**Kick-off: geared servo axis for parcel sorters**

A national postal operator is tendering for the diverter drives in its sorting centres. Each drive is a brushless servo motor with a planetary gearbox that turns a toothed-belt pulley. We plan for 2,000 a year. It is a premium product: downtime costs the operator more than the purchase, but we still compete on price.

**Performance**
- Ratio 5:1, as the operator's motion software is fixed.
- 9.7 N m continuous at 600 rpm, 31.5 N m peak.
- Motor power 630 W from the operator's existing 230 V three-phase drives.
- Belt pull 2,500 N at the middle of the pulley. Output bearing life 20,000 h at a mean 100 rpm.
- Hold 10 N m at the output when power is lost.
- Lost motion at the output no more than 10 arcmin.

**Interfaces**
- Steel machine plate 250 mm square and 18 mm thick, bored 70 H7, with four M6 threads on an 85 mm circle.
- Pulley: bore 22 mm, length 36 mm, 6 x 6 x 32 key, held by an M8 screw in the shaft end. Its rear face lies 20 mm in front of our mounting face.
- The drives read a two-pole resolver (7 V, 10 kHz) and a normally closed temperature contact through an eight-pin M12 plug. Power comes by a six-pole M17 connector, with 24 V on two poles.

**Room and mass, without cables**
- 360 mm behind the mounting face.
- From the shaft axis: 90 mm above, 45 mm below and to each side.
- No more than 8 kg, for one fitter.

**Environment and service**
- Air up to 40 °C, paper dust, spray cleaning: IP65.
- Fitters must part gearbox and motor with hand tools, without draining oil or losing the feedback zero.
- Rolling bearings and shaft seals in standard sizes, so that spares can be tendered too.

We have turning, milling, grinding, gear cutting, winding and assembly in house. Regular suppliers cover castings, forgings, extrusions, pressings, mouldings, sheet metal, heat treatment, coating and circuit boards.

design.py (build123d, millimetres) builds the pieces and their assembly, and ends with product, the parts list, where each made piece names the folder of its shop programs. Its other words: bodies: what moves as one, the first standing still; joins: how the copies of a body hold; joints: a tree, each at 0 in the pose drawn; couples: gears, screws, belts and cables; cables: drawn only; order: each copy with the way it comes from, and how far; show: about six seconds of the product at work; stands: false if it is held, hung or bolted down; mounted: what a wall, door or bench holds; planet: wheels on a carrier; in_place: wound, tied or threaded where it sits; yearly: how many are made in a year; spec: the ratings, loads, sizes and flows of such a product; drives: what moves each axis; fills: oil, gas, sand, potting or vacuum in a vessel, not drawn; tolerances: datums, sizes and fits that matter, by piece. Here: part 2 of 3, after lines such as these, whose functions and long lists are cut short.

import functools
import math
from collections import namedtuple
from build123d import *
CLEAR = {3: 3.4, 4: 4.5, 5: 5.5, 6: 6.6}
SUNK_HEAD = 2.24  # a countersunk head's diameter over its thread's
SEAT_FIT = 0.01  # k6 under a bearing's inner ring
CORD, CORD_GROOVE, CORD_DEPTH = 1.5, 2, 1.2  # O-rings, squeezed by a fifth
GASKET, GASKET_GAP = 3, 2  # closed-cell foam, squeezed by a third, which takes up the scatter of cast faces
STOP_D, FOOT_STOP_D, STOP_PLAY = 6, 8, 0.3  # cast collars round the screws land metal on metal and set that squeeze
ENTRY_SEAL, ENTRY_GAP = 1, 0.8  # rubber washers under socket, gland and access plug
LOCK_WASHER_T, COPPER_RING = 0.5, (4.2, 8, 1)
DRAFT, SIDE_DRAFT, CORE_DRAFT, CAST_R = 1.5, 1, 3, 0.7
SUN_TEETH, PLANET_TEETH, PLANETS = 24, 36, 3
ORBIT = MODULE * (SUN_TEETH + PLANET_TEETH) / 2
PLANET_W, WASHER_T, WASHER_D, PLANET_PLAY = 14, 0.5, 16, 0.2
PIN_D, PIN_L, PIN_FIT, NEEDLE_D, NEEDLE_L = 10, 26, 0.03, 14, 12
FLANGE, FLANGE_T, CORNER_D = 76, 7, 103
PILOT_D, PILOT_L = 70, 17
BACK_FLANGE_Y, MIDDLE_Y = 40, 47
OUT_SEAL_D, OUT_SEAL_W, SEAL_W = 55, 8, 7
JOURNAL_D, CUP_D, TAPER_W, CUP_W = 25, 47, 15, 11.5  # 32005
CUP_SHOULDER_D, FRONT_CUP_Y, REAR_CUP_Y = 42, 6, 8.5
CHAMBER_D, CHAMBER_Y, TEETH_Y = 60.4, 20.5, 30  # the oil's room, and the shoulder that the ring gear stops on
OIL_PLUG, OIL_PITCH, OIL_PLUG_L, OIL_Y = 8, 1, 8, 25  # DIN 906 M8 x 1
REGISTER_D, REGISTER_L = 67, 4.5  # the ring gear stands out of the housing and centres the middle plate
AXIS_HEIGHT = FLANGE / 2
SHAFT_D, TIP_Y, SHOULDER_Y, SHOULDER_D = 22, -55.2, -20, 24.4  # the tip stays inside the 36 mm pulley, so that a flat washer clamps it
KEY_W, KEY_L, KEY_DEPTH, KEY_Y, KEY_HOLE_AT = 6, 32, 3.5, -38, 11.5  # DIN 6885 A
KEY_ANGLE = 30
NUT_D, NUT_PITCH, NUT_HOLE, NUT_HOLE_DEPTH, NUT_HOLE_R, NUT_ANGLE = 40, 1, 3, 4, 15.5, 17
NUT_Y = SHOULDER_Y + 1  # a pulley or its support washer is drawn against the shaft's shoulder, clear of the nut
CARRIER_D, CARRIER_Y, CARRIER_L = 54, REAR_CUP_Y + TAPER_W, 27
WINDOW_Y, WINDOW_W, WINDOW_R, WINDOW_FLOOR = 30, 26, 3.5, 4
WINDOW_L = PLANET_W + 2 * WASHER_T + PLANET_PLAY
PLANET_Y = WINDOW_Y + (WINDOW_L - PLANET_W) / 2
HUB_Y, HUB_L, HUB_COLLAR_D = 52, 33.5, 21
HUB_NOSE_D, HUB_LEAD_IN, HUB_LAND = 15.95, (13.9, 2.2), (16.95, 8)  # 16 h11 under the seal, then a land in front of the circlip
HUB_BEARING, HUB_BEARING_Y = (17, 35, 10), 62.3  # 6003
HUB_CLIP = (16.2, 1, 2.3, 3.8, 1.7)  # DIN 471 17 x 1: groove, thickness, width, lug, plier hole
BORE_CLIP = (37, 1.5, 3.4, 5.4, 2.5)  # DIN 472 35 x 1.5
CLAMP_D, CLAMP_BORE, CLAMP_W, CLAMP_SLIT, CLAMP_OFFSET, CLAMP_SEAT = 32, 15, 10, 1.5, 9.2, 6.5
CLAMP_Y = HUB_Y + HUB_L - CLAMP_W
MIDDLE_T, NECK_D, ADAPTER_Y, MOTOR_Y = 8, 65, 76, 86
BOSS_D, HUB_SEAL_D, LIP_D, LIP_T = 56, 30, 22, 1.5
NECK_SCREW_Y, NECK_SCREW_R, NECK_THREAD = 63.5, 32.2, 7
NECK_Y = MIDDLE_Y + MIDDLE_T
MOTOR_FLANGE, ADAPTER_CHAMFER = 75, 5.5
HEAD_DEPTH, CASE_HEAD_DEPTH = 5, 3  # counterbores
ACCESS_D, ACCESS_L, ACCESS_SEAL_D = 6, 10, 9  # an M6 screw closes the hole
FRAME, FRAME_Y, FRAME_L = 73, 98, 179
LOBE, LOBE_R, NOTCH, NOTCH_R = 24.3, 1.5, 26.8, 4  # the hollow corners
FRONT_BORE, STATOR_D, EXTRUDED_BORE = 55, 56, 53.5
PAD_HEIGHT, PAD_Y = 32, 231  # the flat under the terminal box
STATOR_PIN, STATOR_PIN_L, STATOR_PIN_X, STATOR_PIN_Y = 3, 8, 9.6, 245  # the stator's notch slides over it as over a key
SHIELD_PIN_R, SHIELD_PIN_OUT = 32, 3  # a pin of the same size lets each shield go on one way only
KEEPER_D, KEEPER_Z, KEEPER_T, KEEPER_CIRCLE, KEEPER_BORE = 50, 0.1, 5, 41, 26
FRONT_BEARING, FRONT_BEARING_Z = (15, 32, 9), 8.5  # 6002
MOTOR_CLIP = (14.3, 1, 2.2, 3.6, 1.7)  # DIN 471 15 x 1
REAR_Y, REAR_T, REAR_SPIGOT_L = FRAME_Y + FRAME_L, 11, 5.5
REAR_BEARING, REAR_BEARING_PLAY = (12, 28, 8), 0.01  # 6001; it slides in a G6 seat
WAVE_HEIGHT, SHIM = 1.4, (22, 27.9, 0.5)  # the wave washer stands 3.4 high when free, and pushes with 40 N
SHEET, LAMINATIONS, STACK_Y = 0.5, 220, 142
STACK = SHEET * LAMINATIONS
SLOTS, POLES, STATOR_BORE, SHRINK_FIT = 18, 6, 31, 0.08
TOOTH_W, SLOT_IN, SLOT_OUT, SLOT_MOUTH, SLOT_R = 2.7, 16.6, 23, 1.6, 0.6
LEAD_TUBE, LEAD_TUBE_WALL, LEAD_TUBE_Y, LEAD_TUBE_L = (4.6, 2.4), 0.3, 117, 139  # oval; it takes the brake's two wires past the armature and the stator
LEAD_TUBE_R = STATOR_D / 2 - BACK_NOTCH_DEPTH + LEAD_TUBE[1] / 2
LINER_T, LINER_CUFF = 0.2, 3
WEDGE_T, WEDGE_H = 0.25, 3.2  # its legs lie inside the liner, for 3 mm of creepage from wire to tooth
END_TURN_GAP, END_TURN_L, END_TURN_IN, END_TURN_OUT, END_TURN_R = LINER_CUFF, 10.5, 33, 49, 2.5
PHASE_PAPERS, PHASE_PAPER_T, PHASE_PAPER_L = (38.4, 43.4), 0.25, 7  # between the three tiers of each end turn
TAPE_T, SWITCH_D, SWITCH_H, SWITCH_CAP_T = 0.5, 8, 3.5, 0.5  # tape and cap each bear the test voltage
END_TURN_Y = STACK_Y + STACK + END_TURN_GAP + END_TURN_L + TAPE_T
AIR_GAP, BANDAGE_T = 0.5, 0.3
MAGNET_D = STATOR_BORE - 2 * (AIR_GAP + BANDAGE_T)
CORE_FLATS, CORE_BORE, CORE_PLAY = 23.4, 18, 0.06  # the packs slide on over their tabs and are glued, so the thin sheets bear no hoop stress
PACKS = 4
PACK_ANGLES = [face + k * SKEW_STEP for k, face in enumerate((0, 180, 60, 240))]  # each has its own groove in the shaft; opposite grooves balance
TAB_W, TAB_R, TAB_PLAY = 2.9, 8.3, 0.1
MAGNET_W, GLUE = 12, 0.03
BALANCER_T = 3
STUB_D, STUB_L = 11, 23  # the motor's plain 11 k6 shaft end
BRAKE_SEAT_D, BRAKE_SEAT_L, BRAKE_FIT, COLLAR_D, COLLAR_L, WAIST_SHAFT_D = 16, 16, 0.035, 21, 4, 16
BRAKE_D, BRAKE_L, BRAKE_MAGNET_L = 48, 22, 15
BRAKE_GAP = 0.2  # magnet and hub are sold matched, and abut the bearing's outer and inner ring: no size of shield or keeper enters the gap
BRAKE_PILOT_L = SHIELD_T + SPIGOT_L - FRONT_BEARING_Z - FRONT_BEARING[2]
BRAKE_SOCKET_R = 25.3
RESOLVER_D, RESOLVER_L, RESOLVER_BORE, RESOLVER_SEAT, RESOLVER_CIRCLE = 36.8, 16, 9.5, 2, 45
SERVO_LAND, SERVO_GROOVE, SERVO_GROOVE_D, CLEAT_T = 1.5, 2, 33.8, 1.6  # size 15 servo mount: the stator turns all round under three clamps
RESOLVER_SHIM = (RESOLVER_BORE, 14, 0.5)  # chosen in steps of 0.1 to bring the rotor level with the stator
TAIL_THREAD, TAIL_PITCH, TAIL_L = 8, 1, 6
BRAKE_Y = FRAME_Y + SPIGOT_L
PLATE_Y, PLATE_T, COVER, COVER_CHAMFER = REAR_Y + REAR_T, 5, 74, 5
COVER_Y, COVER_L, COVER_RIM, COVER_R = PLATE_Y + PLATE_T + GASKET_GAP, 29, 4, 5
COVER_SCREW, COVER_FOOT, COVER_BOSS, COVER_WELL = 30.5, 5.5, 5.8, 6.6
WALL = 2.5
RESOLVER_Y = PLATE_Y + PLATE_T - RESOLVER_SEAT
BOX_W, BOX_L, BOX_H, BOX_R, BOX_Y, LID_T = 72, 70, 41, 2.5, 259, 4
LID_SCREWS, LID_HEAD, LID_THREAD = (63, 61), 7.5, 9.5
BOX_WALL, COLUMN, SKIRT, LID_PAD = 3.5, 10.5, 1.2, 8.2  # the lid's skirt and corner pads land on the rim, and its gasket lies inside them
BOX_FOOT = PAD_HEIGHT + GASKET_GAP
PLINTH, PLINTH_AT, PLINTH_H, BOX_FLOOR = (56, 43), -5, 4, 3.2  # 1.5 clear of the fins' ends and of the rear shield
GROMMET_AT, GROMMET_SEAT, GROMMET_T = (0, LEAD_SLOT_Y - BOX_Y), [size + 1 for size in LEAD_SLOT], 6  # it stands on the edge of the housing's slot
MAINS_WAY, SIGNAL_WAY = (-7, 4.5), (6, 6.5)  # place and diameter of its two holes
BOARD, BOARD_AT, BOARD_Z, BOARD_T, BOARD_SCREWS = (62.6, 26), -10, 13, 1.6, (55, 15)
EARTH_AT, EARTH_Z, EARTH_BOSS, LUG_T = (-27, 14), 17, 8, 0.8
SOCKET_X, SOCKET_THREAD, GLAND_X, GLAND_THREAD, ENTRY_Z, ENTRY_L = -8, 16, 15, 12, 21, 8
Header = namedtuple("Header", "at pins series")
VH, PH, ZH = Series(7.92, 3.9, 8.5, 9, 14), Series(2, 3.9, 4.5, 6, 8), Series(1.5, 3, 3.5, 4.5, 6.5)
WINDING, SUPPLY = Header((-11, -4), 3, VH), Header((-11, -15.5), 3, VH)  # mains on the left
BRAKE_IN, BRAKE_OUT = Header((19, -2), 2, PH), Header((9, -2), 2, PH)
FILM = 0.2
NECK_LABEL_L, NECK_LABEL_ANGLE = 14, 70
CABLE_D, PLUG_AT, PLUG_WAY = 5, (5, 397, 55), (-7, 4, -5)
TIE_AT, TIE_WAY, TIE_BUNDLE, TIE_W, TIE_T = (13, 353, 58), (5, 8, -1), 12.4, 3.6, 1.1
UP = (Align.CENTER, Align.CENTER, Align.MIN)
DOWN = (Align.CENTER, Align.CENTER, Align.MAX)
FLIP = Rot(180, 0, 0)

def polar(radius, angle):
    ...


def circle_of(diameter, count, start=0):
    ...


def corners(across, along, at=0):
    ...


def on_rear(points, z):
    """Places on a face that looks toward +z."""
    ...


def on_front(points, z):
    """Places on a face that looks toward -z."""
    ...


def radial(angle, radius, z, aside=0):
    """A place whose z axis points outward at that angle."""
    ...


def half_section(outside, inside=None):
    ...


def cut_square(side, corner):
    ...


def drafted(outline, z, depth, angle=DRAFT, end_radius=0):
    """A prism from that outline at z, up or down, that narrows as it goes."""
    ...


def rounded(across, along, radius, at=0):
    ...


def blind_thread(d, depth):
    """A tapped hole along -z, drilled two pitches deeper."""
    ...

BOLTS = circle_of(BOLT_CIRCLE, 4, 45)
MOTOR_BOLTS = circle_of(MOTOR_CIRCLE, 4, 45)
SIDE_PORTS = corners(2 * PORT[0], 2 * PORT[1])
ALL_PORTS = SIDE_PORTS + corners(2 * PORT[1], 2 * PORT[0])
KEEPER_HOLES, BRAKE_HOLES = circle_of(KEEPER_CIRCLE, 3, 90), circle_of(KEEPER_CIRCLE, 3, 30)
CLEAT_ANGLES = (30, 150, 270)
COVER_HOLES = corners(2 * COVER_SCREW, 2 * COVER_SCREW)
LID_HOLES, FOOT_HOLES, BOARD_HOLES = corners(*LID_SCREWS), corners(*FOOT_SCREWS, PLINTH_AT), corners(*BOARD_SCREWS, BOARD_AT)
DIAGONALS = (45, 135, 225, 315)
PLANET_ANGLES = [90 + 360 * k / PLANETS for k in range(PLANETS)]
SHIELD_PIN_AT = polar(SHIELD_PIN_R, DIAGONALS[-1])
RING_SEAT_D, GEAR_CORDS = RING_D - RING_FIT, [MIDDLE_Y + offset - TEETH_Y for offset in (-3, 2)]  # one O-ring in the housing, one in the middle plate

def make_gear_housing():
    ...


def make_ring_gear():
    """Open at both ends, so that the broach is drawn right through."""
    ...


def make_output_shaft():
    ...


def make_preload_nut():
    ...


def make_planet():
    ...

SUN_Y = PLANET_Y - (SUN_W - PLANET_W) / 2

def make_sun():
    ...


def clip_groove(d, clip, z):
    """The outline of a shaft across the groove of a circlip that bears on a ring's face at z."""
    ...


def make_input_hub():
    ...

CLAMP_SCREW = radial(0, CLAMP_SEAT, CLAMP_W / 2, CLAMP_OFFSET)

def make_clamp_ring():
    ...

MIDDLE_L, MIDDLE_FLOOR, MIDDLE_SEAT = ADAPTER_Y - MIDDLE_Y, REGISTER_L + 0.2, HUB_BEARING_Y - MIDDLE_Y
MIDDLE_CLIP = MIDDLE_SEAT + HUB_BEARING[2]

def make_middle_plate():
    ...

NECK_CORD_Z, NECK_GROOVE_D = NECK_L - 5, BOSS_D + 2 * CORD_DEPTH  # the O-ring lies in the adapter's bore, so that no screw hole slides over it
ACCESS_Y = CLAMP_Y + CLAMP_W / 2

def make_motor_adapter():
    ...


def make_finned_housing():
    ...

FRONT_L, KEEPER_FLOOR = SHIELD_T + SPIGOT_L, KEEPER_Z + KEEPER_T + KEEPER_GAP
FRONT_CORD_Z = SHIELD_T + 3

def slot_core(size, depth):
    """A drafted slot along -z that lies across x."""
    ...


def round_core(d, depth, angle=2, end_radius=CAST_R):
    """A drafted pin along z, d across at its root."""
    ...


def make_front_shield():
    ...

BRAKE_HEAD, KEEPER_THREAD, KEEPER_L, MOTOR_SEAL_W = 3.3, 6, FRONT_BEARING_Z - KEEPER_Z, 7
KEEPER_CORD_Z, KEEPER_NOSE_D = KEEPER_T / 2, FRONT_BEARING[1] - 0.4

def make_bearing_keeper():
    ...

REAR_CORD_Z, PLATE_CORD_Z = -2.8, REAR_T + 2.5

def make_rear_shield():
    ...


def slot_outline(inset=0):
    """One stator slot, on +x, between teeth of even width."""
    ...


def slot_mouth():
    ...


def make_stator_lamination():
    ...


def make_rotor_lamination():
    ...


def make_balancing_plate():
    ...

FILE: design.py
STUB_SEAT_D, FRONT_SEAT_D, REAR_SEAT_D = STUB_D + SEAT_FIT, FRONT_BEARING[0] + SEAT_FIT, REAR_BEARING[0] + SEAT_FIT
CORE_SEAT_Z, COLLAR_Z = BRAKE_Y + BRAKE_L - MOTOR_Y, STACK_Y + STACK + BALANCER_T - MOTOR_Y
BRAKE_SEAT_Z, REAR_SEAT_Z = CORE_SEAT_Z - BRAKE_SEAT_L - 1.5, REAR_Y - MOTOR_Y
RESOLVER_Z, TAIL_Z = RESOLVER_Y - RESOLVER_SHIM[2] - MOTOR_Y, RESOLVER_Y + RESOLVER_L - MOTOR_Y
TAB_GROOVE_W, TAB_GROOVE_R = TAB_W + TAB_PLAY, TAB_R - TAB_PLAY
TAB_GROOVE_ENDS = CORE_SEAT_Z - TAB_GROOVE_W, COLLAR_Z - 1
SHAFT_FRONT = [(STUB_D - 1, -STUB_L), (STUB_SEAT_D, 0.5 - STUB_L), (STUB_SEAT_D, 0), (FRONT_SEAT_D - 1, 0), (FRONT_SEAT_D, 1.2), *clip_groove(FRONT_SEAT_D, MOTOR_CLIP, FRONT_BEARING_Z),
               (FRONT_SEAT_D, BRAKE_SEAT_Z), (BRAKE_SEAT_D + BRAKE_FIT, CORE_SEAT_Z - BRAKE_SEAT_L), (BRAKE_SEAT_D + BRAKE_FIT, CORE_SEAT_Z),
               (CORE_BORE - 0.3, CORE_SEAT_Z), (CORE_BORE, CORE_SEAT_Z + 1), (CORE_BORE, COLLAR_Z), (COLLAR_D, COLLAR_Z)]
SHAFT_REAR = [(COLLAR_D, COLLAR_Z + COLLAR_L), (WAIST_SHAFT_D, COLLAR_Z + COLLAR_L), (WAIST_SHAFT_D, REAR_SEAT_Z), (REAR_SEAT_D, REAR_SEAT_Z), (REAR_SEAT_D, RESOLVER_Z - 0.4),
              (REAR_SEAT_D - 0.6, RESOLVER_Z), (RESOLVER_BORE - 0.02, RESOLVER_Z), (RESOLVER_BORE - 0.02, TAIL_Z - 2.4), (RESOLVER_BORE - 0.8, TAIL_Z - 2),
              (TAIL_THREAD - 1.4, TAIL_Z - 2), (TAIL_THREAD - 1.4, TAIL_Z), (TAIL_THREAD, TAIL_Z), (TAIL_THREAD, TAIL_Z + TAIL_L - 0.7), (TAIL_THREAD - 1.4, TAIL_Z + TAIL_L)]


def make_motor_shaft():
    with BuildPart() as shaft:
        revolve(half_section(SHAFT_FRONT + SHAFT_REAR), Axis.Z)
        with BuildSketch(*[Plane(radial(a, TAB_GROOVE_R, sum(TAB_GROOVE_ENDS) / 2)) for a in PACK_ANGLES]):
            SlotOverall(TAB_GROOVE_ENDS[1] - TAB_GROOVE_ENDS[0], TAB_GROOVE_W)
        extrude(amount=TAB_GROOVE_W, mode=Mode.SUBTRACT)
    return shaft.part


PLATE_INSIDE = [(STATOR_D + 1.2, 0), (STATOR_D, 0.6), (STATOR_D, PLATE_T)]


def make_cover_plate():
    with BuildPart() as plate:
        extrude(cut_square(COVER, COVER_CHAMFER), PLATE_T)
        revolve(half_section(PLATE_INSIDE), Axis.Z, mode=Mode.SUBTRACT)
        with Locations(on_rear(SIDE_PORTS, PLATE_T)):
            Hole(CLEAR[4] / 2)
        with Locations(on_rear(COVER_HOLES, PLATE_T)):
            Hole(3 / 2)  # M3
    return plate.part


def room_outline(across, along, column, wall=WALL):
    """The mouth of a cast box, with a screw column in each corner."""
    with BuildSketch() as room:
        Rectangle(across - 2 * wall, along - 2 * wall)
        with Locations(corners(across, along)):
            RectangleRounded(2 * column, 2 * column, column / 2, mode=Mode.SUBTRACT)
        fillet(room.vertices().filter_by(lambda v: abs(v.X) > across / 2 - wall - 0.1 or abs(v.Y) > along / 2 - wall - 0.1), 1.6)
    return room.sketch


def gasket_stops(holes, d):
    """A collar under z = 0 round each screw, as high as the squeezed gasket."""
    stop = round_core(d, -GASKET_GAP, CORE_DRAFT, 0)
    return [Pos(hole) * stop for hole in holes]


COVER_COLUMN = COVER / 2 - COVER_SCREW + COVER_BOSS
COVER_PARTING = COVER_L - COVER_RIM
COVER_TOP = COVER + 2 * COVER_PARTING * math.tan(math.radians(SIDE_DRAFT))


@functools.cache
def rear_cover_casting():
    with BuildPart() as casting:
        add(drafted(cut_square(COVER_TOP, COVER_CHAMFER), COVER_PARTING, -COVER_PARTING, SIDE_DRAFT))
        add(drafted(rounded(COVER_TOP, COVER_TOP, COVER_R), COVER_PARTING, COVER_RIM, CORE_DRAFT))
        add(drafted(room_outline(COVER, COVER, COVER_COLUMN), 0, COVER_L - WALL, DRAFT, CAST_R), mode=Mode.SUBTRACT)
        with Locations(on_front(COVER_HOLES, COVER_L)):
            add(round_core(COVER_WELL + 1.6, COVER_L - COVER_FOOT, DRAFT), mode=Mode.SUBTRACT)
        add(gasket_stops(COVER_HOLES, STOP_D))
    return casting.part


def make_rear_cover():
    with BuildPart() as cover:
        add(rear_cover_casting())
        with Locations(on_front(COVER_HOLES, 0)):
            Hole(CLEAR[3] / 2)
    return cover.part


def make_cover_gasket():
    with BuildPart() as gasket:
        with BuildSketch():
            add(cut_square(COVER, COVER_CHAMFER))
            add(room_outline(COVER - 1.5, COVER - 1.5, COVER_COLUMN - 1), mode=Mode.SUBTRACT)
            with Locations(COVER_HOLES):
                Circle((STOP_D + STOP_PLAY) / 2, mode=Mode.SUBTRACT)
        extrude(amount=GASKET)
    return gasket.part


# ================================================================ terminal box
LEDGE_Z, BOSS_W, BOARD_THREAD, EARTH_THREAD = PLINTH_H + WALL, 6.5, 5.3, 8.5
COLUMN_CORES, COLUMN_CORE_D, COLUMN_CORE_L = corners(60, 58), 5.6, 22  # the corner columns are cored from below
WALL_LEAN = (BOX_H - ENTRY_Z) * math.tan(math.radians(DRAFT))


def on_box_wall(x):
    """A place on the outside of the rear wall, its z axis pointing out."""
    return Pos(x, BOX_L / 2 - WALL_LEAN, ENTRY_Z) * Rot(-90 - DRAFT, 0, 0)


def wall_boss(x, y, top, width=BOSS_W):
    """A screw boss that grows out of the nearer side wall."""
    reach = BOX_W / 2 - BOX_WALL - abs(x)
    with BuildSketch() as seat:
        with Locations((x, y)):
            Circle(width / 2)
        with Locations((x + math.copysign(reach / 2, x), y)):
            Rectangle(reach, width)
    return drafted(seat.sketch, top, BOX_FLOOR - 1 - top, -CORE_DRAFT)


def box_room():
    """The core of the box, which steps down into the plinth."""
    with BuildPart() as room:
        add(drafted(room_outline(BOX_W, BOX_L, COLUMN, BOX_WALL), BOX_H, LEDGE_Z - BOX_H, DRAFT, CAST_R))
        add(drafted(rounded(PLINTH[0] - 2 * BOX_FLOOR, PLINTH[1] - 2 * WALL, 3, PLINTH_AT), LEDGE_Z, BOX_FLOOR - LEDGE_Z, CORE_DRAFT, CAST_R))
        add([wall_boss(x, y, BOARD_Z) for x, y in BOARD_HOLES] + [wall_boss(*EARTH_AT, EARTH_Z, EARTH_BOSS)], mode=Mode.SUBTRACT)
    return room.part


@functools.cache
def terminal_box_casting():
    with BuildPart() as casting:
        add(drafted(rounded(BOX_W, BOX_L, BOX_R), BOX_H, PLINTH_H - BOX_H))
        fillet(casting.faces().sort_by(Axis.Z)[0].edges(), 1)
        add(drafted(rounded(*PLINTH, 5, PLINTH_AT), PLINTH_H, -PLINTH_H, CORE_DRAFT))
        fillet(casting.faces().filter_by(Axis.Z).sort_by(Axis.Z)[1].inner_wires()[0].edges(), CAST_R)
        add(box_room(), mode=Mode.SUBTRACT)
        add(gasket_stops(FOOT_HOLES, FOOT_STOP_D))
        with Locations(on_front(LID_HOLES, BOX_H)):
            add(round_core(3, LID_THREAD - 1), mode=Mode.SUBTRACT)
        with Locations(on_front([EARTH_AT], EARTH_Z)):
            add(round_core(3, EARTH_THREAD - 1), mode=Mode.SUBTRACT)
        with Locations(on_rear(COLUMN_CORES, PLINTH_H)):
            add(round_core(COLUMN_CORE_D, COLUMN_CORE_L), mode=Mode.SUBTRACT)
    return casting.part


def make_terminal_box():
    with BuildPart() as box:
        add(terminal_box_casting())
        with BuildSketch():
            with Locations(GROMMET_AT):
                SlotOverall(*GROMMET_SEAT)
        extrude(amount=BOX_FLOOR, mode=Mode.SUBTRACT)
        with Locations(on_rear(FOOT_HOLES, BOX_FLOOR)):
            Hole(CLEAR[4] / 2, BOX_FLOOR + GASKET_GAP)
        with Locations(on_rear(LID_HOLES, BOX_H)):
            add(blind_thread(4, LID_THREAD), mode=Mode.SUBTRACT)
        with Locations(on_rear(BOARD_HOLES, BOARD_Z)):
            add(blind_thread(3, BOARD_THREAD), mode=Mode.SUBTRACT)
        with Locations(on_rear([EARTH_AT], EARTH_Z)):
            add(blind_thread(4, EARTH_THREAD), mode=Mode.SUBTRACT)
        for x, thread in ((SOCKET_X, SOCKET_THREAD), (GLAND_X, GLAND_THREAD)):
            with Locations(on_box_wall(x)):
                Hole((thread + 0.3) / 2, BOX_WALL + 1.5)
    return box.part


LIP_H, LIP_W, LIP_PLAY = GASKET_GAP + 2, 2, 0.5


@functools.cache
def lid_casting():
    with BuildPart() as casting:
        add(drafted(rounded(BOX_W, BOX_L, BOX_R), 0, LID_T))
        fillet(casting.faces().sort_by(Axis.Z)[-1].edges(), 0.5)
        add(drafted(room_outline(BOX_W, BOX_L, LID_PAD, SKIRT), 0, GASKET_GAP, CORE_DRAFT, 0.5), mode=Mode.SUBTRACT)
        for across, along, turn in ((BOX_L, BOX_W, 90), (BOX_W, BOX_L, 0)):  # four lips locate it in the box and keep the gasket in place
            with Locations((0, 0, GASKET_GAP)), PolarLocations(across / 2 - BOX_WALL - LIP_PLAY - LIP_W / 2, 2, turn):
                add(slot_core((along - 2 * COLUMN - 6, LIP_W), LIP_H))
        fillet([edge for wire in casting.faces().filter_by(Axis.Z).sort_by(Axis.Z)[-2].inner_wires() for edge in wire.edges()], 0.5)
    return casting.part


def make_lid():
    with BuildPart() as lid:
        add(lid_casting())
        with Locations(on_rear(LID_HOLES, LID_T)):
            CounterSinkHole(CLEAR[4] / 2, LID_HEAD / 2, counter_sink_angle=90)
    return lid.part


def make_lid_gasket():
    with BuildPart() as gasket:
        with BuildSketch():
            add(room_outline(BOX_W - 0.4, BOX_L - 0.4, LID_PAD, SKIRT))
            add(room_outline(BOX_W - 0.8, BOX_L - 0.8, COLUMN, BOX_WALL), mode=Mode.SUBTRACT)
        extrude(amount=GASKET)
    return gasket.part


def make_box_gasket():
    with BuildPart() as gasket:
        with BuildSketch():
            with Locations((0, PLINTH_AT)):
                RectangleRounded(2 * LOBE + 2, PLINTH[1] - 0.6, 5)
            with Locations(GROMMET_AT):
                SlotOverall(*(size + 0.6 for size in GROMMET_SEAT), mode=Mode.SUBTRACT)
            with Locations(FOOT_HOLES):
                Circle((FOOT_STOP_D + STOP_PLAY) / 2, mode=Mode.SUBTRACT)
        extrude(amount=GASKET)
    return gasket.part


def make_grommet():
    """It keeps the phases 7 mm from the low-voltage leads, which are laid in through the slits."""
    with BuildPart() as grommet:
        with BuildSketch():
            SlotOverall(*(size + 0.4 for size in GROMMET_SEAT))
            for x, d in (MAINS_WAY, SIGNAL_WAY):
                with Locations((x, 0)):
                    Circle(d / 2, mode=Mode.SUBTRACT)
                    Rectangle(0.5, GROMMET_SEAT[1], align=(Align.CENTER, Align.MAX), mode=Mode.SUBTRACT)
        extrude(amount=GROMMET_T)
    return grommet.part


BOARD_HOLE, BOARD_R, POWER_PIN = 3.2, 2, 1.7
PIN_ROW = 0.55  # from the middle of a header to its pins


def pin_row(header, offset=PIN_ROW):
    x, y = header.at
    return [(x + (k - (header.pins - 1) / 2) * header.series.pitch, y + offset) for k in range(header.pins)]


def make_terminal_board():
    with BuildPart() as board:
        with BuildSketch():
            with Locations((0, BOARD_AT)):
                RectangleRounded(*BOARD, BOARD_R)
            with Locations(BOARD_HOLES):
                Circle(BOARD_HOLE / 2, mode=Mode.SUBTRACT)
            with Locations(pin_row(WINDING) + pin_row(SUPPLY)):
                Circle(POWER_PIN / 2, mode=Mode.SUBTRACT)
        extrude(amount=BOARD_T)
    return board.part


# ================================================================ bought parts
def make_ring(bore, outside, width):
    with BuildPart() as ring:
        Cylinder(outside / 2, width, align=UP)
        Cylinder(bore / 2, width, align=UP, mode=Mode.SUBTRACT)
    return ring.part


def make_inner_ring(bore, outside, width):
    section = (outside - bore) / 2
    with BuildPart() as ring:
        revolve(half_section([(bore + 0.64 * section, 0), (bore + 0.64 * section, width)], [(bore + 0.6, 0), (bore, 0.3), (bore, width - 0.3), (bore + 0.6, width)]), Axis.Z)
        with Locations((0, 0, width / 2)):
            Torus((bore + section) / 2, 0.28 * section + 0.02, mode=Mode.SUBTRACT)
    return ring.part


def make_outer_ring(bore, outside, width):
    section = (outside - bore) / 2
    lip, land = bore + 0.64 * section + 0.1, outside - 0.64 * section
    with BuildPart() as ring:
        revolve(half_section([(outside - 0.6, 0), (outside, 0.3), (outside, width - 0.3), (outside - 0.6, width)],
                             [(land, 0), (land, 0.3), (lip, 0.3), (lip, 1), (land, 1), (land, width - 1), (lip, width - 1), (lip, width - 0.3), (land, width - 0.3), (land, width)]), Axis.Z)
        with Locations((0, 0, width / 2)):
            Torus((bore + section) / 2, 0.28 * section)
    return ring.part


RACE_ANGLE, ROLLER_LEAN, APEX, ROLLER_AT, ROLLER_D, ROLLERS = 16, 14, -65.17, 74.43, 5.2, 19  # 32005


def make_taper_cup():
    slope = math.tan(math.radians(RACE_ANGLE))
    with BuildPart() as cup:
        Cylinder(CUP_D / 2, CUP_W, align=UP)
        fillet(cup.edges().filter_by(GeomType.CIRCLE).sort_by(Axis.Z)[0], 0.6)
        Cone(0.04 - APEX * slope, 0.04 + (CUP_W - APEX) * slope, CUP_W, align=UP, mode=Mode.SUBTRACT)
    return cup.part


def make_taper_cone():
    taper, roller_l = math.tan(math.radians(RACE_ANGLE - ROLLER_LEAN)), 0.68 * TAPER_W
    low, high = 0.13 * TAPER_W, 0.81 * TAPER_W
    small, large = (2 * (z - APEX) * math.tan(math.radians(2 * ROLLER_LEAN - RACE_ANGLE)) + 0.1 for z in (low, high))
    cage, flare = (JOURNAL_D + CUP_D) / 4 + 0.2 * ROLLER_D, 0.41 * TAPER_W * math.tan(math.radians(ROLLER_LEAN))
    ribs = [(small + 1.2, 0), (small + 1.2, low), (small, low), (large, high), (large + 3.6, high), (large + 3.6, TAPER_W)]
    with BuildPart() as cone:
        with Locations((0, 0, (low + high) / 2)):
            Cone(cage - flare, cage + flare, 0.82 * TAPER_W)
            Cone(cage - flare - 0.6, cage + flare - 0.6, 0.82 * TAPER_W, mode=Mode.SUBTRACT)
        with Locations([Rot(0, 0, 360 * k / ROLLERS) * Pos(0, 0, APEX) * Rot(0, ROLLER_LEAN, 0) * Pos(0, 0, ROLLER_AT) for k in range(ROLLERS)]):
            Cone((ROLLER_AT - roller_l / 2) * taper, (ROLLER_AT + roller_l / 2) * taper, roller_l)
        revolve(half_section(ribs, [(JOURNAL_D, 0), (JOURNAL_D, TAPER_W - 0.6), (JOURNAL_D + 1.2, TAPER_W)]), Axis.Z)
    return cone.part


def make_needle_cup():
    with BuildPart() as cup:
        Cylinder(NEEDLE_D / 2, NEEDLE_L)
        fillet(cup.edges().filter_by(GeomType.CIRCLE), 0.4)
        Cylinder(NEEDLE_D / 2 - 0.5, NEEDLE_L - 1, mode=Mode.SUBTRACT)
        Cylinder(PIN_D / 2 + 0.3, NEEDLE_L, mode=Mode.SUBTRACT)
    return cup.part


def make_needles():
    middle = (PIN_D + 1.5) / 2
    with BuildPart() as needles:
        Cylinder(middle + 0.375, NEEDLE_L - 1.2)
        Cylinder(middle - 0.3, NEEDLE_L, mode=Mode.SUBTRACT)
        with PolarLocations(middle, 18):
            Cylinder(0.74, NEEDLE_L - 2.2)
    return needles.part


def make_planet_pin():
    with BuildPart() as pin:
        revolve(half_section([(PIN_D - 0.8, 0), (PIN_D, 1.5), (PIN_D, PIN_L - 0.5), (PIN_D - 1, PIN_L)]), Axis.Z)
    return pin.part


def make_lip_seal(shaft, outside, width):
    """The air side lies on z = 0."""
    room = (outside - shaft) / 2
    case = [(0.93, 0), (1, 0.1), (1, 0.9), (0.93, 1), (0.8, 1), (0.76, 0.95), (0.76, 0.28)]
    lip = [(0.3, 0.28), (0.25, 0.42), (0.3, 0.56), (0.42, 0.6), (0.42, 0.85), (0.3, 0.95), (0.23, 0.95), (0, 0.72), (0.2, 0.28), (0.03, 0.12), (0.03, 0.06), (0.3, 0.1), (0.4, 0)]
    with BuildPart() as seal:
        with BuildSketch(Plane.XZ):
            Polygon(*[(shaft / 2 + a * room, b * width) for a, b in case], *[(shaft / 2 + a * width, b * width) for a, b in lip], align=None)
        revolve(axis=Axis.Z)
    return seal.part


def make_o_ring(outside):
    with BuildPart() as ring:
        Torus((outside - CORD) / 2, CORD / 2)
    return ring.part


def make_circlip(groove, thickness, width, lug, hole, way=1):
    """way is 1 on a shaft and -1 in a bore; the gap lies at -y."""
    seat, gap = groove / 2, hole * (2 if way > 0 else 2.7)
    eye = seat + way * (lug - hole)
    eye_angle = math.degrees(math.asin((gap / 2 + hole) / eye))
    with BuildPart() as clip:
        with BuildSketch():
            with Locations((0, way * 0.2 * width)):
                Circle(seat + (0.8 * width if way > 0 else 2 * width))
                if way < 0:
                    Circle(seat - 0.8 * width, mode=Mode.SUBTRACT)
            with PolarLocations(eye, 2, 270 - eye_angle, 2 * eye_angle, endpoint=True):
                Circle(hole + 0.05)
                Circle(hole / 2, mode=Mode.SUBTRACT)
            Circle(seat, mode=Mode.SUBTRACT if way > 0 else Mode.INTERSECT)
            Rectangle(gap + 0.2, groove, align=(Align.CENTER, Align.MAX), mode=Mode.SUBTRACT)
        extrude(amount=thickness)
    return clip.part


def make_wave_washer():
    wave = (WAVE_HEIGHT - 0.3) / 2
    rims = [Edge.make_spline([(*polar(d / 2, a), wave + wave * math.cos(math.radians(3 * a))) for a in range(0, 360, 10)], periodic=True) for d in (23, 27.6)]
    with BuildPart() as washer:
        extrude(Face.make_surface_from_curves(*rims), 0.3, dir=(0, 0, 1))
    return washer.part


def make_key():
    with BuildPart() as key:
        with BuildSketch():
            SlotOverall(KEY_L, KEY_W)
        extrude(amount=KEY_W)
        chamfer(key.faces().filter_by(Axis.Z).edges(), 0.3)
        with Locations((KEY_HOLE_AT, 0, KEY_W)):
            CounterSinkHole(3 / 2, 2, counter_sink_angle=90)  # M3, to jack it out
    return key.part


def hexagon(across_flats, height):
    with BuildPart() as prism:
        with BuildSketch():
            RegularPolygon(across_flats / 2, 6, major_radius=False)
        extrude(amount=height)
    return prism.part


def make_nut(d, across_flats, height):
    edge = 0.06 * across_flats
    with BuildPart() as nut:
        revolve(half_section([(across_flats, 0), (1.16 * across_flats, edge), (1.16 * across_flats, height - edge), (across_flats, height)], [(d, 0), (d, height)]), Axis.Z)
        add(hexagon(across_flats, height), mode=Mode.INTERSECT)
    return nut.part


def shank(d, length):
    return [(0.76 * d, -length), (d, 0.12 * d - length)]


def cross_recess(size):
    with BuildPart() as recess:
        Cone(0.12 * size, size / 2, 0.55 * size, align=DOWN)
        with GridLocations(1.2 * size, 1.2 * size, 2, 2):
            Box(size, size, 2 * size, mode=Mode.SUBTRACT)
    return recess.part


def make_cap_screw(d, length):
    head, key = {3: (5.5, 2.5), 4: (7, 3), 5: (8.5, 4)}[d]
    with BuildPart() as screw:
        revolve(half_section([*shank(d, length), (d, 0), (head, 0), (head, 0.9 * d), (head - 0.18 * d, d)]), Axis.Z)
        with Locations((0, 0, 0.45 * d)):
            add(hexagon(key, d), mode=Mode.SUBTRACT)
    return screw.part


def make_sunk_screw(d, length):
    with BuildPart() as screw:
        revolve(half_section([*shank(d, length), (d, (1 - SUNK_HEAD) * d / 2), (SUNK_HEAD * d, 0)]), Axis.Z)
        with Locations((0, 0, -0.44 * d)):
            add(hexagon(d / 2 + 0.5, d), mode=Mode.SUBTRACT)
    return screw.part


def make_pan_screw(d, length):
    head, height = {3: (5.6, 2.4), 4: (8, 3.1)}[d]
    with BuildPart() as screw:
        revolve(half_section([*shank(d, length), (d, 0), (head, 0), (head, height)]), Axis.Z)
        fillet(screw.faces().sort_by(Axis.Z)[-1].edges(), height / 2)
        with Locations((0, 0, height)):
            add(cross_recess(d), mode=Mode.SUBTRACT)
    return screw.part


def make_lid_screw(d=4, length=12, crown=1):
    with BuildPart() as screw:
        revolve(half_section([*shank(d, length), (d, (d - LID_HEAD) / 2), (LID_HEAD, 0)]), Axis.Z)
        with BuildSketch(Plane.XZ):
            Ellipse(LID_HEAD / 2, crown)
            Rectangle(LID_HEAD, LID_HEAD, align=Align.MIN, mode=Mode.INTERSECT)
        revolve(axis=Axis.Z)
        with Locations((0, 0, crown)):
            add(cross_recess(d + 0.6), mode=Mode.SUBTRACT)
    return screw.part


def make_oil_plug():
    with BuildPart() as plug:
        Cylinder(OIL_PLUG / 2, OIL_PLUG_L, align=DOWN)
        chamfer(plug.edges().filter_by(GeomType.CIRCLE), 0.6 * OIL_PITCH)
        with Locations((0, 0, -4)):
            add(hexagon(4, 4), mode=Mode.SUBTRACT)
    return plug.part


def make_spring_pin():
    with BuildPart() as pin:
        Cylinder(STATOR_PIN / 2, STATOR_PIN_L, align=DOWN)
        chamfer(pin.edges().filter_by(GeomType.CIRCLE), 0.3)
        Hole(STATOR_PIN / 2 - 0.6)
        Box(STATOR_PIN, 0.36, STATOR_PIN_L, align=(Align.MIN, Align.CENTER, Align.MAX), mode=Mode.SUBTRACT)
    return pin.part


def make_access_plug():
    with BuildPart() as plug:
        revolve(half_section([*shank(ACCESS_D, ACCESS_L), (ACCESS_D, 0), (10.5, 0), (10.5, 0.8), (ACCESS_D, 3.3)]), Axis.Z)
        with Locations((0, 0, 1.2)):
            add(hexagon(4, 4), mode=Mode.SUBTRACT)
    return plug.part


def make_slot_liner():
    with BuildPart() as liner:
        extrude(slot_outline() - slot_outline(LINER_T) - slot_mouth(), STACK + 2 * LINER_CUFF)
        for z in (0, STACK + LINER_CUFF):  # its ends are folded back as cuffs
            extrude(Pos(0, 0, z) * (slot_outline(-LINER_T) - slot_outline(LINER_T) - slot_mouth()), LINER_CUFF)
    return liner.part


def wedge_outline(grow=0):
    """A U that lies in the slot's narrow end, across the mouth."""
    with BuildSketch() as wedge:
        add(slot_outline(LINER_T))
        add(slot_outline(LINER_T + WEDGE_T + grow), mode=Mode.SUBTRACT)
        Rectangle(2 * (SLOT_IN + WEDGE_H + grow), STATOR_BORE, mode=Mode.INTERSECT)
    return wedge.sketch


def make_slot_wedge():
    with BuildPart() as wedge:
        extrude(wedge_outline(), STACK + 2 * LINER_CUFF)
    return wedge.part

END_TURNS = [Pos(0, 0, -END_TURN_GAP) * FLIP, Pos(0, 0, STACK + END_TURN_GAP)]  # each looks away from the stack
ON_END_TURN = Pos(0, 0, END_TURN_L - PHASE_PAPER_L)


def end_turn(grow=0):
    with BuildPart() as turn:
        with BuildSketch(Plane.XZ):
            with Locations(((END_TURN_IN + END_TURN_OUT) / 4, END_TURN_L / 2)):
                RectangleRounded((END_TURN_OUT - END_TURN_IN) / 2 + 2 * grow, END_TURN_L + 2 * grow, END_TURN_R + grow)
        revolve(axis=Axis.Z)
    return turn.part


def make_phase_paper(d):
    return make_ring(d, d + 2 * PHASE_PAPER_T, PHASE_PAPER_L)


def make_winding():
    """Three phases in star: the wire in the slots, and the laced end turns, with a tier for each phase."""
    reach = END_TURN_GAP + END_TURN_R
    with BuildPart() as winding:
        with BuildSketch(Plane.XY.offset(-reach)):
            with PolarLocations(0, SLOTS):
                add(slot_outline(LINER_T + 0.02) - wedge_outline(0.02))
        extrude(amount=STACK + 2 * reach)
        add([end * end_turn() for end in END_TURNS])
        add([end * ON_END_TURN * make_phase_paper(d) for end in END_TURNS for d in PHASE_PAPERS], mode=Mode.SUBTRACT)
    return winding.part


def make_end_turn_tape():
    with BuildPart() as tape:
        add(end_turn(TAPE_T))
        add(end_turn(), mode=Mode.SUBTRACT)
        split(bisect_by=Plane.XY.offset(1))
    return tape.part


def make_lead_tube():
    with BuildPart() as tube:
        with BuildSketch():
            SlotOverall(*LEAD_TUBE)
            SlotOverall(*(size - 2 * LEAD_TUBE_WALL for size in LEAD_TUBE), mode=Mode.SUBTRACT)
        extrude(amount=LEAD_TUBE_L)
    return tube.part


def make_thermal_switch():
    with BuildPart() as switch:
        Cylinder(SWITCH_D / 2, SWITCH_H, align=UP)
        fillet(switch.faces().sort_by(Axis.Z)[-1].edges(), 0.8)
    return switch.part


def make_switch_cap():
    with BuildPart() as cap:
        Cylinder(SWITCH_D / 2 + SWITCH_CAP_T, SWITCH_H + 2 * SWITCH_CAP_T, align=UP)
        with Locations((0, 0, SWITCH_CAP_T)):
            Cylinder(SWITCH_D / 2, 2 * SWITCH_H, align=UP, mode=Mode.SUBTRACT)
    return cap.part


def make_magnet():
    with BuildPart() as magnet:
        with BuildSketch():
            Circle(MAGNET_D / 2)
            with Locations((CORE_FLATS / 2 + GLUE, 0)):
                Rectangle(MAGNET_D, MAGNET_W, align=(Align.MIN, Align.CENTER), mode=Mode.INTERSECT)
        extrude(amount=STACK / PACKS - GLUE)
    return magnet.part


BRAKE_COIL = Header((0, BRAKE_SOCKET_R, 0.5), 2, ZH)


def make_brake_magnet():
    pilot = FRONT_BEARING[1] - 0.02
    with BuildPart() as magnet:
        revolve(half_section([(pilot - 0.6, -BRAKE_PILOT_L), (pilot, 0.3 - BRAKE_PILOT_L), (pilot, 0), (BRAKE_D, 0), (BRAKE_D, BRAKE_MAGNET_L)],
                             [(27, -BRAKE_PILOT_L), (27, 0), (23, 0), (23, BRAKE_MAGNET_L)]), Axis.Z)
        with Locations((0, 0, BRAKE_MAGNET_L - 0.8)):
            add(make_ring(30, 41, 1), mode=Mode.SUBTRACT)  # the potted coil lies between the poles
        with Locations(on_front(BRAKE_HOLES, 0)):
            add(blind_thread(3, 8), mode=Mode.SUBTRACT)
        with Locations((0, BRAKE_SOCKET_R - ZH.depth / 2, 0)):
            Box(7, ZH.depth, BRAKE_MAGNET_L, align=(Align.CENTER, Align.MIN, Align.MIN), mode=Mode.SUBTRACT)
        add(Pos(BRAKE_COIL.at) * make_header(BRAKE_COIL))  # the coil's keyed socket, on a flat of the rim
    return magnet.part


def make_brake_armature():
    face, seat = BRAKE_MAGNET_L + BRAKE_GAP, BRAKE_L - BRAKE_SEAT_L
    with BuildPart() as armature:
        revolve(half_section([(20, -BRAKE_PILOT_L), (20, 0), (22, 1), (22, face), (BRAKE_D, face), (BRAKE_D, face + 3), (38, face + 3), (38, face + 5), (26, face + 5), (26, BRAKE_L)],
                             [(BRAKE_SEAT_D + 0.5, -BRAKE_PILOT_L), (BRAKE_SEAT_D + 0.5, seat), (BRAKE_SEAT_D, seat), (BRAKE_SEAT_D, BRAKE_L)]), Axis.Z)
    return armature.part


def make_resolver_stator():
    land = RESOLVER_SEAT + SERVO_LAND
    groove = [(RESOLVER_D, land), (SERVO_GROOVE_D, land), (SERVO_GROOVE_D, land + SERVO_GROOVE), (RESOLVER_D, land + SERVO_GROOVE)]
    with BuildPart() as stator:
        revolve(half_section([(RESOLVER_D - 0.6, 0), (RESOLVER_D, 0.3), *groove, (RESOLVER_D, RESOLVER_L)], [(20.8, 0), (20.8, RESOLVER_L)]), Axis.Z)
    return stator.part


def make_resolver_clamp():
    """Its heel stands on the shield, and the screw draws its nose, at -x, onto the land of the servo groove."""
    nose, heel = (RESOLVER_CIRCLE - SERVO_GROOVE_D) / 2 - 0.2, 4.6
    with BuildPart() as clamp:
        with BuildSketch(Plane.XZ):
            Polygon((heel, 0), (heel, SERVO_LAND + CLEAT_T), (-nose, SERVO_LAND + CLEAT_T), (-nose, SERVO_LAND), (heel - 2, SERVO_LAND), (heel - 2, 0), align=None)
        extrude(amount=3.5, both=True)
        Hole(3.2 / 2)
    return clamp.part


LUG_REACH, LUG_BARREL = 11, 3.3


def make_lug():
    with BuildPart() as lug:
        with BuildSketch():
            Circle(4)
            Rectangle(LUG_REACH - 4, 2.8, align=(Align.MIN, Align.CENTER))
            Circle(2.15, mode=Mode.SUBTRACT)
        extrude(amount=LUG_T)
        with BuildSketch(Plane.YZ.offset(LUG_REACH)):
            with Locations((0, LUG_BARREL / 2)):
                Circle(LUG_BARREL / 2)
                Circle(0.9, mode=Mode.SUBTRACT)
        extrude(amount=-4.8)
    return lug.part


def make_lock_washer():
    with BuildPart() as washer:
        with BuildSketch():
            Circle(4)
            Circle(2.15, mode=Mode.SUBTRACT)
            with PolarLocations(4, 8):
                Rectangle(2, 1, mode=Mode.SUBTRACT)
        extrude(amount=LOCK_WASHER_T)
    return washer.part


PLUG_GRIP = 0.04  # friction lock


def make_header(kind):
    _, pins, series = kind
    length = (pins - 1) * series.pitch + series.ends
    with BuildPart() as header:
        Box(length, series.depth, series.height, align=UP)
        with Locations((0, 0, 1.5)):
            Box(length - 1.2, series.depth - 1.2, series.height, align=UP, mode=Mode.SUBTRACT)
            with Locations((0, series.depth / 2, 0)):
                Box(1.2, 2, series.height, align=UP, mode=Mode.SUBTRACT)  # keyway
    return header.part


def make_lead_plug(kind):
    _, pins, series = kind
    with BuildPart() as plug:
        with Locations((0, 0, 1.5)):
            Box((pins - 1) * series.pitch + series.ends - 1.2, series.depth - 1.2 + PLUG_GRIP, series.top - 1.5, align=UP)
            with Locations((0, series.depth / 2 - 0.6, 0)):
                Box(1, 1, series.top - 1.5, align=UP)  # key
    return plug.part


def make_power_socket():
    with BuildPart() as socket:
        revolve(half_section([(SOCKET_THREAD - 1.4, -ENTRY_L), (SOCKET_THREAD, 0.7 - ENTRY_L), (SOCKET_THREAD, 0), (17, 0), (17, 16), (16, 17)]), Axis.Z)
        add(hexagon(20, 3))
        with Locations((0, 0, 17)):
            Hole(7, 11)
        with Locations((0, 0, 6)), PolarLocations(4.2, 6):
            Cylinder(0.5, 8, align=UP)
        with Locations((0, 6.8, 6)):
            Box(1.6, 1.6, 9, align=UP)  # key
    return socket.part


GLAND_H = 19


def make_gland():
    with BuildPart() as gland:
        revolve(half_section([(GLAND_THREAD - 1.4, -ENTRY_L), (GLAND_THREAD, 0.7 - ENTRY_L), (GLAND_THREAD, 0), (11.6, 0), (11.6, 5.6), (13.4, 5.6), (13.4, GLAND_H)]), Axis.Z)
        fillet(gland.faces().sort_by(Axis.Z)[-1].edges(), 2.5)
        add(hexagon(14, 4.6))
        with Locations((0, 0, 5.6)):
            add(hexagon(14, 6.5))
        Hole(CABLE_D / 2 + 0.1)
    return gland.part


BOOT_L, PLUG_L = 16, 40


def make_plug_boot():
    with BuildPart() as boot:
        revolve(half_section([(7, 0), (9, 6), (10.5, BOOT_L)]), Axis.Z)
    return boot.part


def make_plug_shell():
    with BuildPart() as shell:
        revolve(half_section([(11, BOOT_L), (15, BOOT_L + 2), (15, BOOT_L + 7), (14, BOOT_L + 7), (14, BOOT_L + 8), (15.5, BOOT_L + 8), (15.5, PLUG_L - 8), (12, PLUG_L - 7), (12, PLUG_L)]), Axis.Z)
        with Locations((0, 0, PLUG_L)):
            Hole(4.4, 8)
        with Locations(on_rear(circle_of(5.5, 7) + [(0, 0)], PLUG_L - 8)):
            Cylinder(0.4, 6, align=UP)
    return shell.part


def make_cable_tie():
    """Drawn shut about z, its head on +y and the tail left long."""
    r = TIE_BUNDLE / 2
    with BuildPart() as tie:
        with BuildSketch():
            Circle(r + TIE_T)
            with Locations((0, r + 2)):
                Rectangle(5.5, 4)
            Circle(r, mode=Mode.SUBTRACT)
        extrude(amount=TIE_W / 2, both=True)
        with Locations((0, r + 2.5, 0)):
            Box(6.5, 4.5, TIE_W + 2.6)
        with BuildSketch(Plane.YZ):
            with BuildLine():
                Spline((r + 4, 0), (r + 16, -4), (r + 46, -11), (r + 70, -19))
                offset(amount=TIE_W / 2)
            make_face()
        extrude(amount=TIE_T / 2, both=True)
    return tie.part


def make_label(across, along):
    with BuildPart() as label:
        with BuildSketch():
            RectangleRounded(across, along, across / 12)
        extrude(amount=FILM)
    return label.part


def make_neck_label():
    with BuildPart() as label:
        with BuildSketch(Plane.XZ):
            with Locations((NECK_D / 2, 0)):
                Rectangle(FILM, NECK_LABEL_L, align=Align.MIN)
        revolve(axis=Axis.Z, revolution_arc=NECK_LABEL_ANGLE)
    return label.part


# ================================================================ places
def at(y, turn=0):
    """On the centre line at that station, turned clockwise as seen from the shaft's end."""
    return Location(Plane((0, y, AXIS_HEIGHT), (-1, 0, 0), (0, 1, 0))) * Rot(0, 0, turn)


def point(x, y, z):
    """x to the right, y along the unit, z over the centre line."""
    return [x, y, AXIS_HEIGHT + z]


OUTPUT = at(0, KEY_ANGLE)
PLANET_PLACES = [OUTPUT * Rot(0, 0, a) * Pos(ORBIT, 0, 0) for a in PLANET_ANGLES]
BOX = Pos(point(0, BOX_Y, BOX_FOOT))
LID = BOX * Pos(0, 0, BOX_H)
ON_BOARD = BOX * Pos(0, 0, BOARD_Z + BOARD_T)
SOCKET, GLAND = (BOX * on_box_wall(x) * Pos(0, 0, ENTRY_GAP) for x in (SOCKET_X, GLAND_X))
UNDER_ENTRY, INSIDE_ENTRY = Pos(0, 0, -(ENTRY_SEAL + ENTRY_GAP) / 2), Pos(0, 0, -BOX_WALL - ENTRY_GAP) * FLIP
EARTH_LUG = BOX * Pos(*EARTH_AT, EARTH_Z + LOCK_WASHER_T) * Rot(0, 0, -10)
LOCK_WASHERS = [BOX * p for p in on_rear(FOOT_HOLES, BOX_FLOOR) + on_rear([EARTH_AT], EARTH_Z)]
MAGNET_PLACES = [at(STACK_Y + STACK * j / PACKS, angle + 360 * k / POLES) for j, angle in enumerate(PACK_ANGLES) for k in range(POLES)]
CLEAT_PLACES = [at(RESOLVER_Y + RESOLVER_SEAT, a) * Pos(RESOLVER_CIRCLE / 2, 0) for a in CLEAT_ANGLES]
PLUG = Location(Plane(point(*PLUG_AT), z_dir=PLUG_WAY))
TIE = Location(Plane(point(*TIE_AT), x_dir=(-TIE_WAY[1], TIE_WAY[0], 0), z_dir=TIE_WAY))
ACCESS = at(0) * radial(0, MOTOR_FLANGE / 2 + ENTRY_GAP, ACCESS_Y, CLAMP_OFFSET)
SQUEEZE = (GASKET_GAP - GASKET) / 2
SWITCH_AT = (-13, 15.8)

if __name__ == "__main__":
    cup, cone, planet, pin, needle_cup, needles = make_taper_cup(), make_taper_cone(), make_planet(), make_planet_pin(), make_needle_cup(), make_needles()
    washer, liner, magnet, balancer = make_ring(PIN_D + 0.06, WASHER_D, WASHER_T), make_slot_liner(), make_magnet(), make_balancing_plate()
    stator_sheet, rotor_sheet, shield_cord = make_stator_lamination(), make_rotor_lamination(), make_o_ring(STATOR_D)
    m5x12, m5x16, m4x12, m4x16, m4x25, m3x12, m3x16 = (make_cap_screw(*size) for size in ((5, 12), (5, 16), (4, 12), (4, 16), (4, 25), (3, 12), (3, 16)))
    neck_screw, keeper_screw, resolver_screw, board_screw, lid_screw = make_sunk_screw(4, 10), make_sunk_screw(3, 10), make_pan_screw(3, 8), make_pan_screw(3, 6), make_lid_screw()
    lock_washer, copper_ring, case_cord, shield_pin, cleat = make_lock_washer(), make_ring(*COPPER_RING), make_o_ring(REGISTER_D), make_spring_pin(), make_resolver_clamp()
    wedge, tape, (inner_paper, outer_paper) = make_slot_wedge(), make_end_turn_tape(), (make_phase_paper(d) for d in PHASE_PAPERS)
    brake_header, brake_plug = make_header(BRAKE_IN), make_lead_plug(BRAKE_IN)
    assembly = Compound(children=[
        at(0) * make_gear_housing(),  # Gear housing-1
        at(FRONT_CUP_Y) * FLIP * cup,  # Output bearing cup-1
        at(REAR_CUP_Y) * cup,  # Output bearing cup-2
        at(FRONT_CUP_Y) * FLIP * cone,  # Output bearing cone-1
        at(REAR_CUP_Y) * cone,  # Output bearing cone-2
        at(0.3 - PILOT_L) * make_lip_seal(NUT_D, OUT_SEAL_D, OUT_SEAL_W),  # Output seal-1
        at(0) * radial(0, FLANGE / 2 - 0.4, OIL_Y) * make_oil_plug(),  # Oil plug-1
        at(TEETH_Y) * make_ring_gear(),  # Ring gear-1
        *[at(TEETH_Y + z) * case_cord for z in GEAR_CORDS],  # Gear case O-ring
        OUTPUT * make_output_shaft(),  # Output shaft-1
        OUTPUT * radial(90, SHAFT_D / 2 - KEY_DEPTH, KEY_Y) * make_key(),  # Key-1
        at(NUT_Y, NUT_ANGLE) * make_preload_nut(),  # Preload nut-1
        *[p * Pos(0, 0, PLANET_Y) * planet for p in PLANET_PLACES],  # Planet
        *[p * Pos(0, 0, PLANET_Y + PLANET_W / 2) * needle_cup for p in PLANET_PLACES],  # Needle cup
        *[p * Pos(0, 0, PLANET_Y + PLANET_W / 2) * needles for p in PLANET_PLACES],  # Needles
        *[p * Pos(0, 0, CARRIER_Y + (CARRIER_L - PIN_L) / 2) * pin for p in PLANET_PLACES],  # Planet pin
        *[p * Pos(0, 0, z) * washer for p in PLANET_PLACES for z in (WINDOW_Y, WINDOW_Y + WINDOW_L - WASHER_T)],  # Thrust washer
        at(SUN_Y, 180 / SUN_TEETH) * make_sun(),  # Sun gear-1
        at(HUB_Y) * make_input_hub(),  # Input hub-1
        at(CLAMP_Y) * make_clamp_ring(),  # Clamp ring-1
        at(CLAMP_Y) * CLAMP_SCREW * m4x16,  # Clamp screw-1
        at(HUB_BEARING_Y) * make_inner_ring(*HUB_BEARING),  # Hub bearing inner ring-1
        at(HUB_BEARING_Y) * make_outer_ring(*HUB_BEARING),  # Hub bearing outer ring-1
        at(HUB_BEARING_Y - HUB_CLIP[1]) * make_circlip(*HUB_CLIP),  # Hub circlip-1
        at(MIDDLE_Y + MIDDLE_CLIP) * make_circlip(*BORE_CLIP, way=-1),  # Bore circlip-1
        at(MIDDLE_Y + MIDDLE_FLOOR + LIP_T + SEAL_W) * FLIP * make_lip_seal(HUB_NOSE_D, HUB_SEAL_D, SEAL_W),  # Hub seal-1
        at(MIDDLE_Y) * make_middle_plate(),  # Middle plate-1
        *[at(NECK_Y) * p * m5x12 for p in on_rear(BOLTS, -CASE_HEAD_DEPTH)],  # Gear case screw
        at(NECK_Y) * make_motor_adapter(),  # Motor adapter-1
        at(NECK_Y + NECK_CORD_Z) * make_o_ring(BOSS_D + 2 * CORD),  # Neck O-ring-1
        *[at(0) * radial(a, NECK_SCREW_R, NECK_SCREW_Y) * neck_screw for a in DIAGONALS],  # Neck screw
        *[at(ADAPTER_Y) * p * m5x16 for p in on_front(MOTOR_BOLTS, HEAD_DEPTH)],  # Motor screw
        ACCESS * make_access_plug(),  # Access plug-1
        ACCESS * UNDER_ENTRY * make_ring(ACCESS_D, ACCESS_SEAL_D, ENTRY_SEAL),  # Access seal-1
        at(MOTOR_Y) * make_front_shield(),  # Front shield-1
        at(MOTOR_Y + FRONT_CORD_Z) * make_o_ring(FRONT_BORE),  # Front O-ring-1
        *[at(MOTOR_Y) * p * m4x16 for p in on_front(ALL_PORTS, HEAD_DEPTH)],  # Front shield screw
        at(MOTOR_Y + KEEPER_Z) * make_bearing_keeper(),  # Bearing keeper-1
        at(MOTOR_Y + KEEPER_Z + KEEPER_CORD_Z) * make_o_ring(KEEPER_D),  # Keeper O-ring-1
        *[at(MOTOR_Y) * p * keeper_screw for p in on_front(KEEPER_HOLES, KEEPER_Z)],  # Keeper screw
        at(MOTOR_Y + KEEPER_Z) * make_lip_seal(FRONT_BEARING[0], KEEPER_BORE, MOTOR_SEAL_W),  # Motor seal-1
        at(MOTOR_Y + FRONT_BEARING_Z) * make_inner_ring(*FRONT_BEARING),  # Front bearing inner ring-1
        at(MOTOR_Y + FRONT_BEARING_Z) * make_outer_ring(*FRONT_BEARING),  # Front bearing outer ring-1
        at(MOTOR_Y + FRONT_BEARING_Z - MOTOR_CLIP[1]) * make_circlip(*MOTOR_CLIP),  # Motor circlip-1
        at(BRAKE_Y) * make_brake_magnet(),  # Brake magnet-1
        at(BRAKE_Y) * make_brake_armature(),  # Brake armature-1
        at(BRAKE_Y) * Pos(BRAKE_COIL.at) * make_lead_plug(BRAKE_COIL),  # Brake coil plug-1
        *[at(MOTOR_Y) * p * m3x16 for p in on_front(BRAKE_HOLES, KEEPER_FLOOR + BRAKE_HEAD)],  # Brake screw
        at(FRAME_Y) * make_finned_housing(),  # Finned housing-1
        *[at(FRAME_Y) * p * shield_pin for p in on_rear([SHIELD_PIN_AT], SHIELD_PIN_OUT) + on_front([SHIELD_PIN_AT], FRAME_L - SHIELD_PIN_OUT)],  # Shield pin
        *[at(STACK_Y + k * SHEET) * stator_sheet for k in range(LAMINATIONS)],  # Stator lamination
        *[at(STACK_Y - LINER_CUFF, 360 * k / SLOTS) * liner for k in range(SLOTS)],  # Slot liner
        at(STACK_Y) * make_winding(),  # Stator winding-1
        *[at(STACK_Y - LINER_CUFF, 360 * k / SLOTS) * wedge for k in range(SLOTS)],  # Slot wedge
        *[at(STACK_Y) * end * ON_END_TURN * inner_paper for end in END_TURNS],  # Inner phase paper
        *[at(STACK_Y) * end * ON_END_TURN * outer_paper for end in END_TURNS],  # Outer phase paper
        *[at(STACK_Y) * end * tape for end in END_TURNS],  # End turn tape
        at(END_TURN_Y) * Pos(SWITCH_AT) * make_switch_cap(),  # Switch cap-1
        at(END_TURN_Y + SWITCH_CAP_T) * Pos(SWITCH_AT) * make_thermal_switch(),  # Thermal switch-1
        at(LEAD_TUBE_Y) * Pos(0, LEAD_TUBE_R) * make_lead_tube(),  # Lead tube-1
        Pos(point(-STATOR_PIN_X, STATOR_PIN_Y, PAD_HEIGHT)) * make_spring_pin(),  # Stator pin-1
        at(MOTOR_Y) * make_motor_shaft(),  # Motor shaft-1
        *[at(STACK_Y + k * SHEET, PACK_ANGLES[k * PACKS // LAMINATIONS]) * rotor_sheet for k in range(LAMINATIONS)],  # Rotor lamination
        *[at(y) * balancer for y in (STACK_Y - BALANCER_T, STACK_Y + STACK)],  # Balancing plate
        *[p * magnet for p in MAGNET_PLACES],  # Rotor magnet
        at(STACK_Y - BALANCER_T + 0.5) * make_ring(MAGNET_D, MAGNET_D + 2 * BANDAGE_T, STACK + 2 * BALANCER_T - 1),  # Rotor bandage-1
        at(REAR_Y) * make_inner_ring(*REAR_BEARING),  # Rear bearing inner ring-1
        at(REAR_Y) * make_outer_ring(*REAR_BEARING),  # Rear bearing outer ring-1
        at(REAR_Y + REAR_BEARING[2]) * make_wave_washer(),  # Wave washer-1
        at(REAR_Y + REAR_BEARING[2] + WAVE_HEIGHT) * make_ring(*SHIM),  # Bearing shim-1
        at(REAR_Y) * make_rear_shield(),  # Rear shield-1
        *[at(REAR_Y + z) * shield_cord for z in (REAR_CORD_Z, PLATE_CORD_Z)],  # Rear O-ring
        at(PLATE_Y) * make_cover_plate(),  # Cover plate-1
        *[at(PLATE_Y) * p * copper_ring for p in on_rear(SIDE_PORTS, PLATE_T)],  # Sealing ring
        *[at(PLATE_Y) * p * m4x25 for p in on_rear(SIDE_PORTS, PLATE_T + COPPER_RING[2])],  # Rear shield screw
        at(RESOLVER_Y) * make_resolver_stator(),  # Resolver stator-1
        at(RESOLVER_Y) * make_ring(RESOLVER_BORE, 20, RESOLVER_L),  # Resolver rotor-1
        at(MOTOR_Y + RESOLVER_Z) * make_ring(*RESOLVER_SHIM),  # Resolver shim-1
        at(RESOLVER_Y + RESOLVER_L) * make_nut(TAIL_THREAD, 13, 4),  # Resolver nut-1
        *[p * cleat for p in CLEAT_PLACES],  # Resolver clamp
        *[p * Pos(0, 0, SERVO_LAND + CLEAT_T) * resolver_screw for p in CLEAT_PLACES],  # Resolver screw
        at(PLATE_Y + PLATE_T + SQUEEZE) * make_cover_gasket(),  # Cover gasket-1
        at(COVER_Y) * make_rear_cover(),  # Rear cover-1
        *[at(COVER_Y) * p * m3x12 for p in on_rear(COVER_HOLES, COVER_FOOT)],  # Cover screw
        BOX * Pos(0, 0, SQUEEZE - GASKET_GAP) * make_box_gasket(),  # Box gasket-1
        BOX * make_terminal_box(),  # Terminal box-1
        BOX * Pos(*GROMMET_AT, -GASKET_GAP) * make_grommet(),  # Lead grommet-1
        *[p * lock_washer for p in LOCK_WASHERS],  # Lock washer
        *[BOX * p * m4x12 for p in on_rear(FOOT_HOLES, BOX_FLOOR + LOCK_WASHER_T)],  # Box screw
        BOX * Pos(0, 0, BOARD_Z) * make_terminal_board(),  # Terminal board-1
        *[ON_BOARD * Pos(p) * board_screw for p in BOARD_HOLES],  # Board screw
        EARTH_LUG * make_lug(),  # Earth lug-1
        EARTH_LUG * Pos(0, 0, LUG_T) * make_pan_screw(4, 8),  # Earth screw-1
        ON_BOARD * Pos(WINDING.at) * make_header(WINDING),  # Winding header-1
        ON_BOARD * Pos(WINDING.at) * make_lead_plug(WINDING),  # Winding plug-1
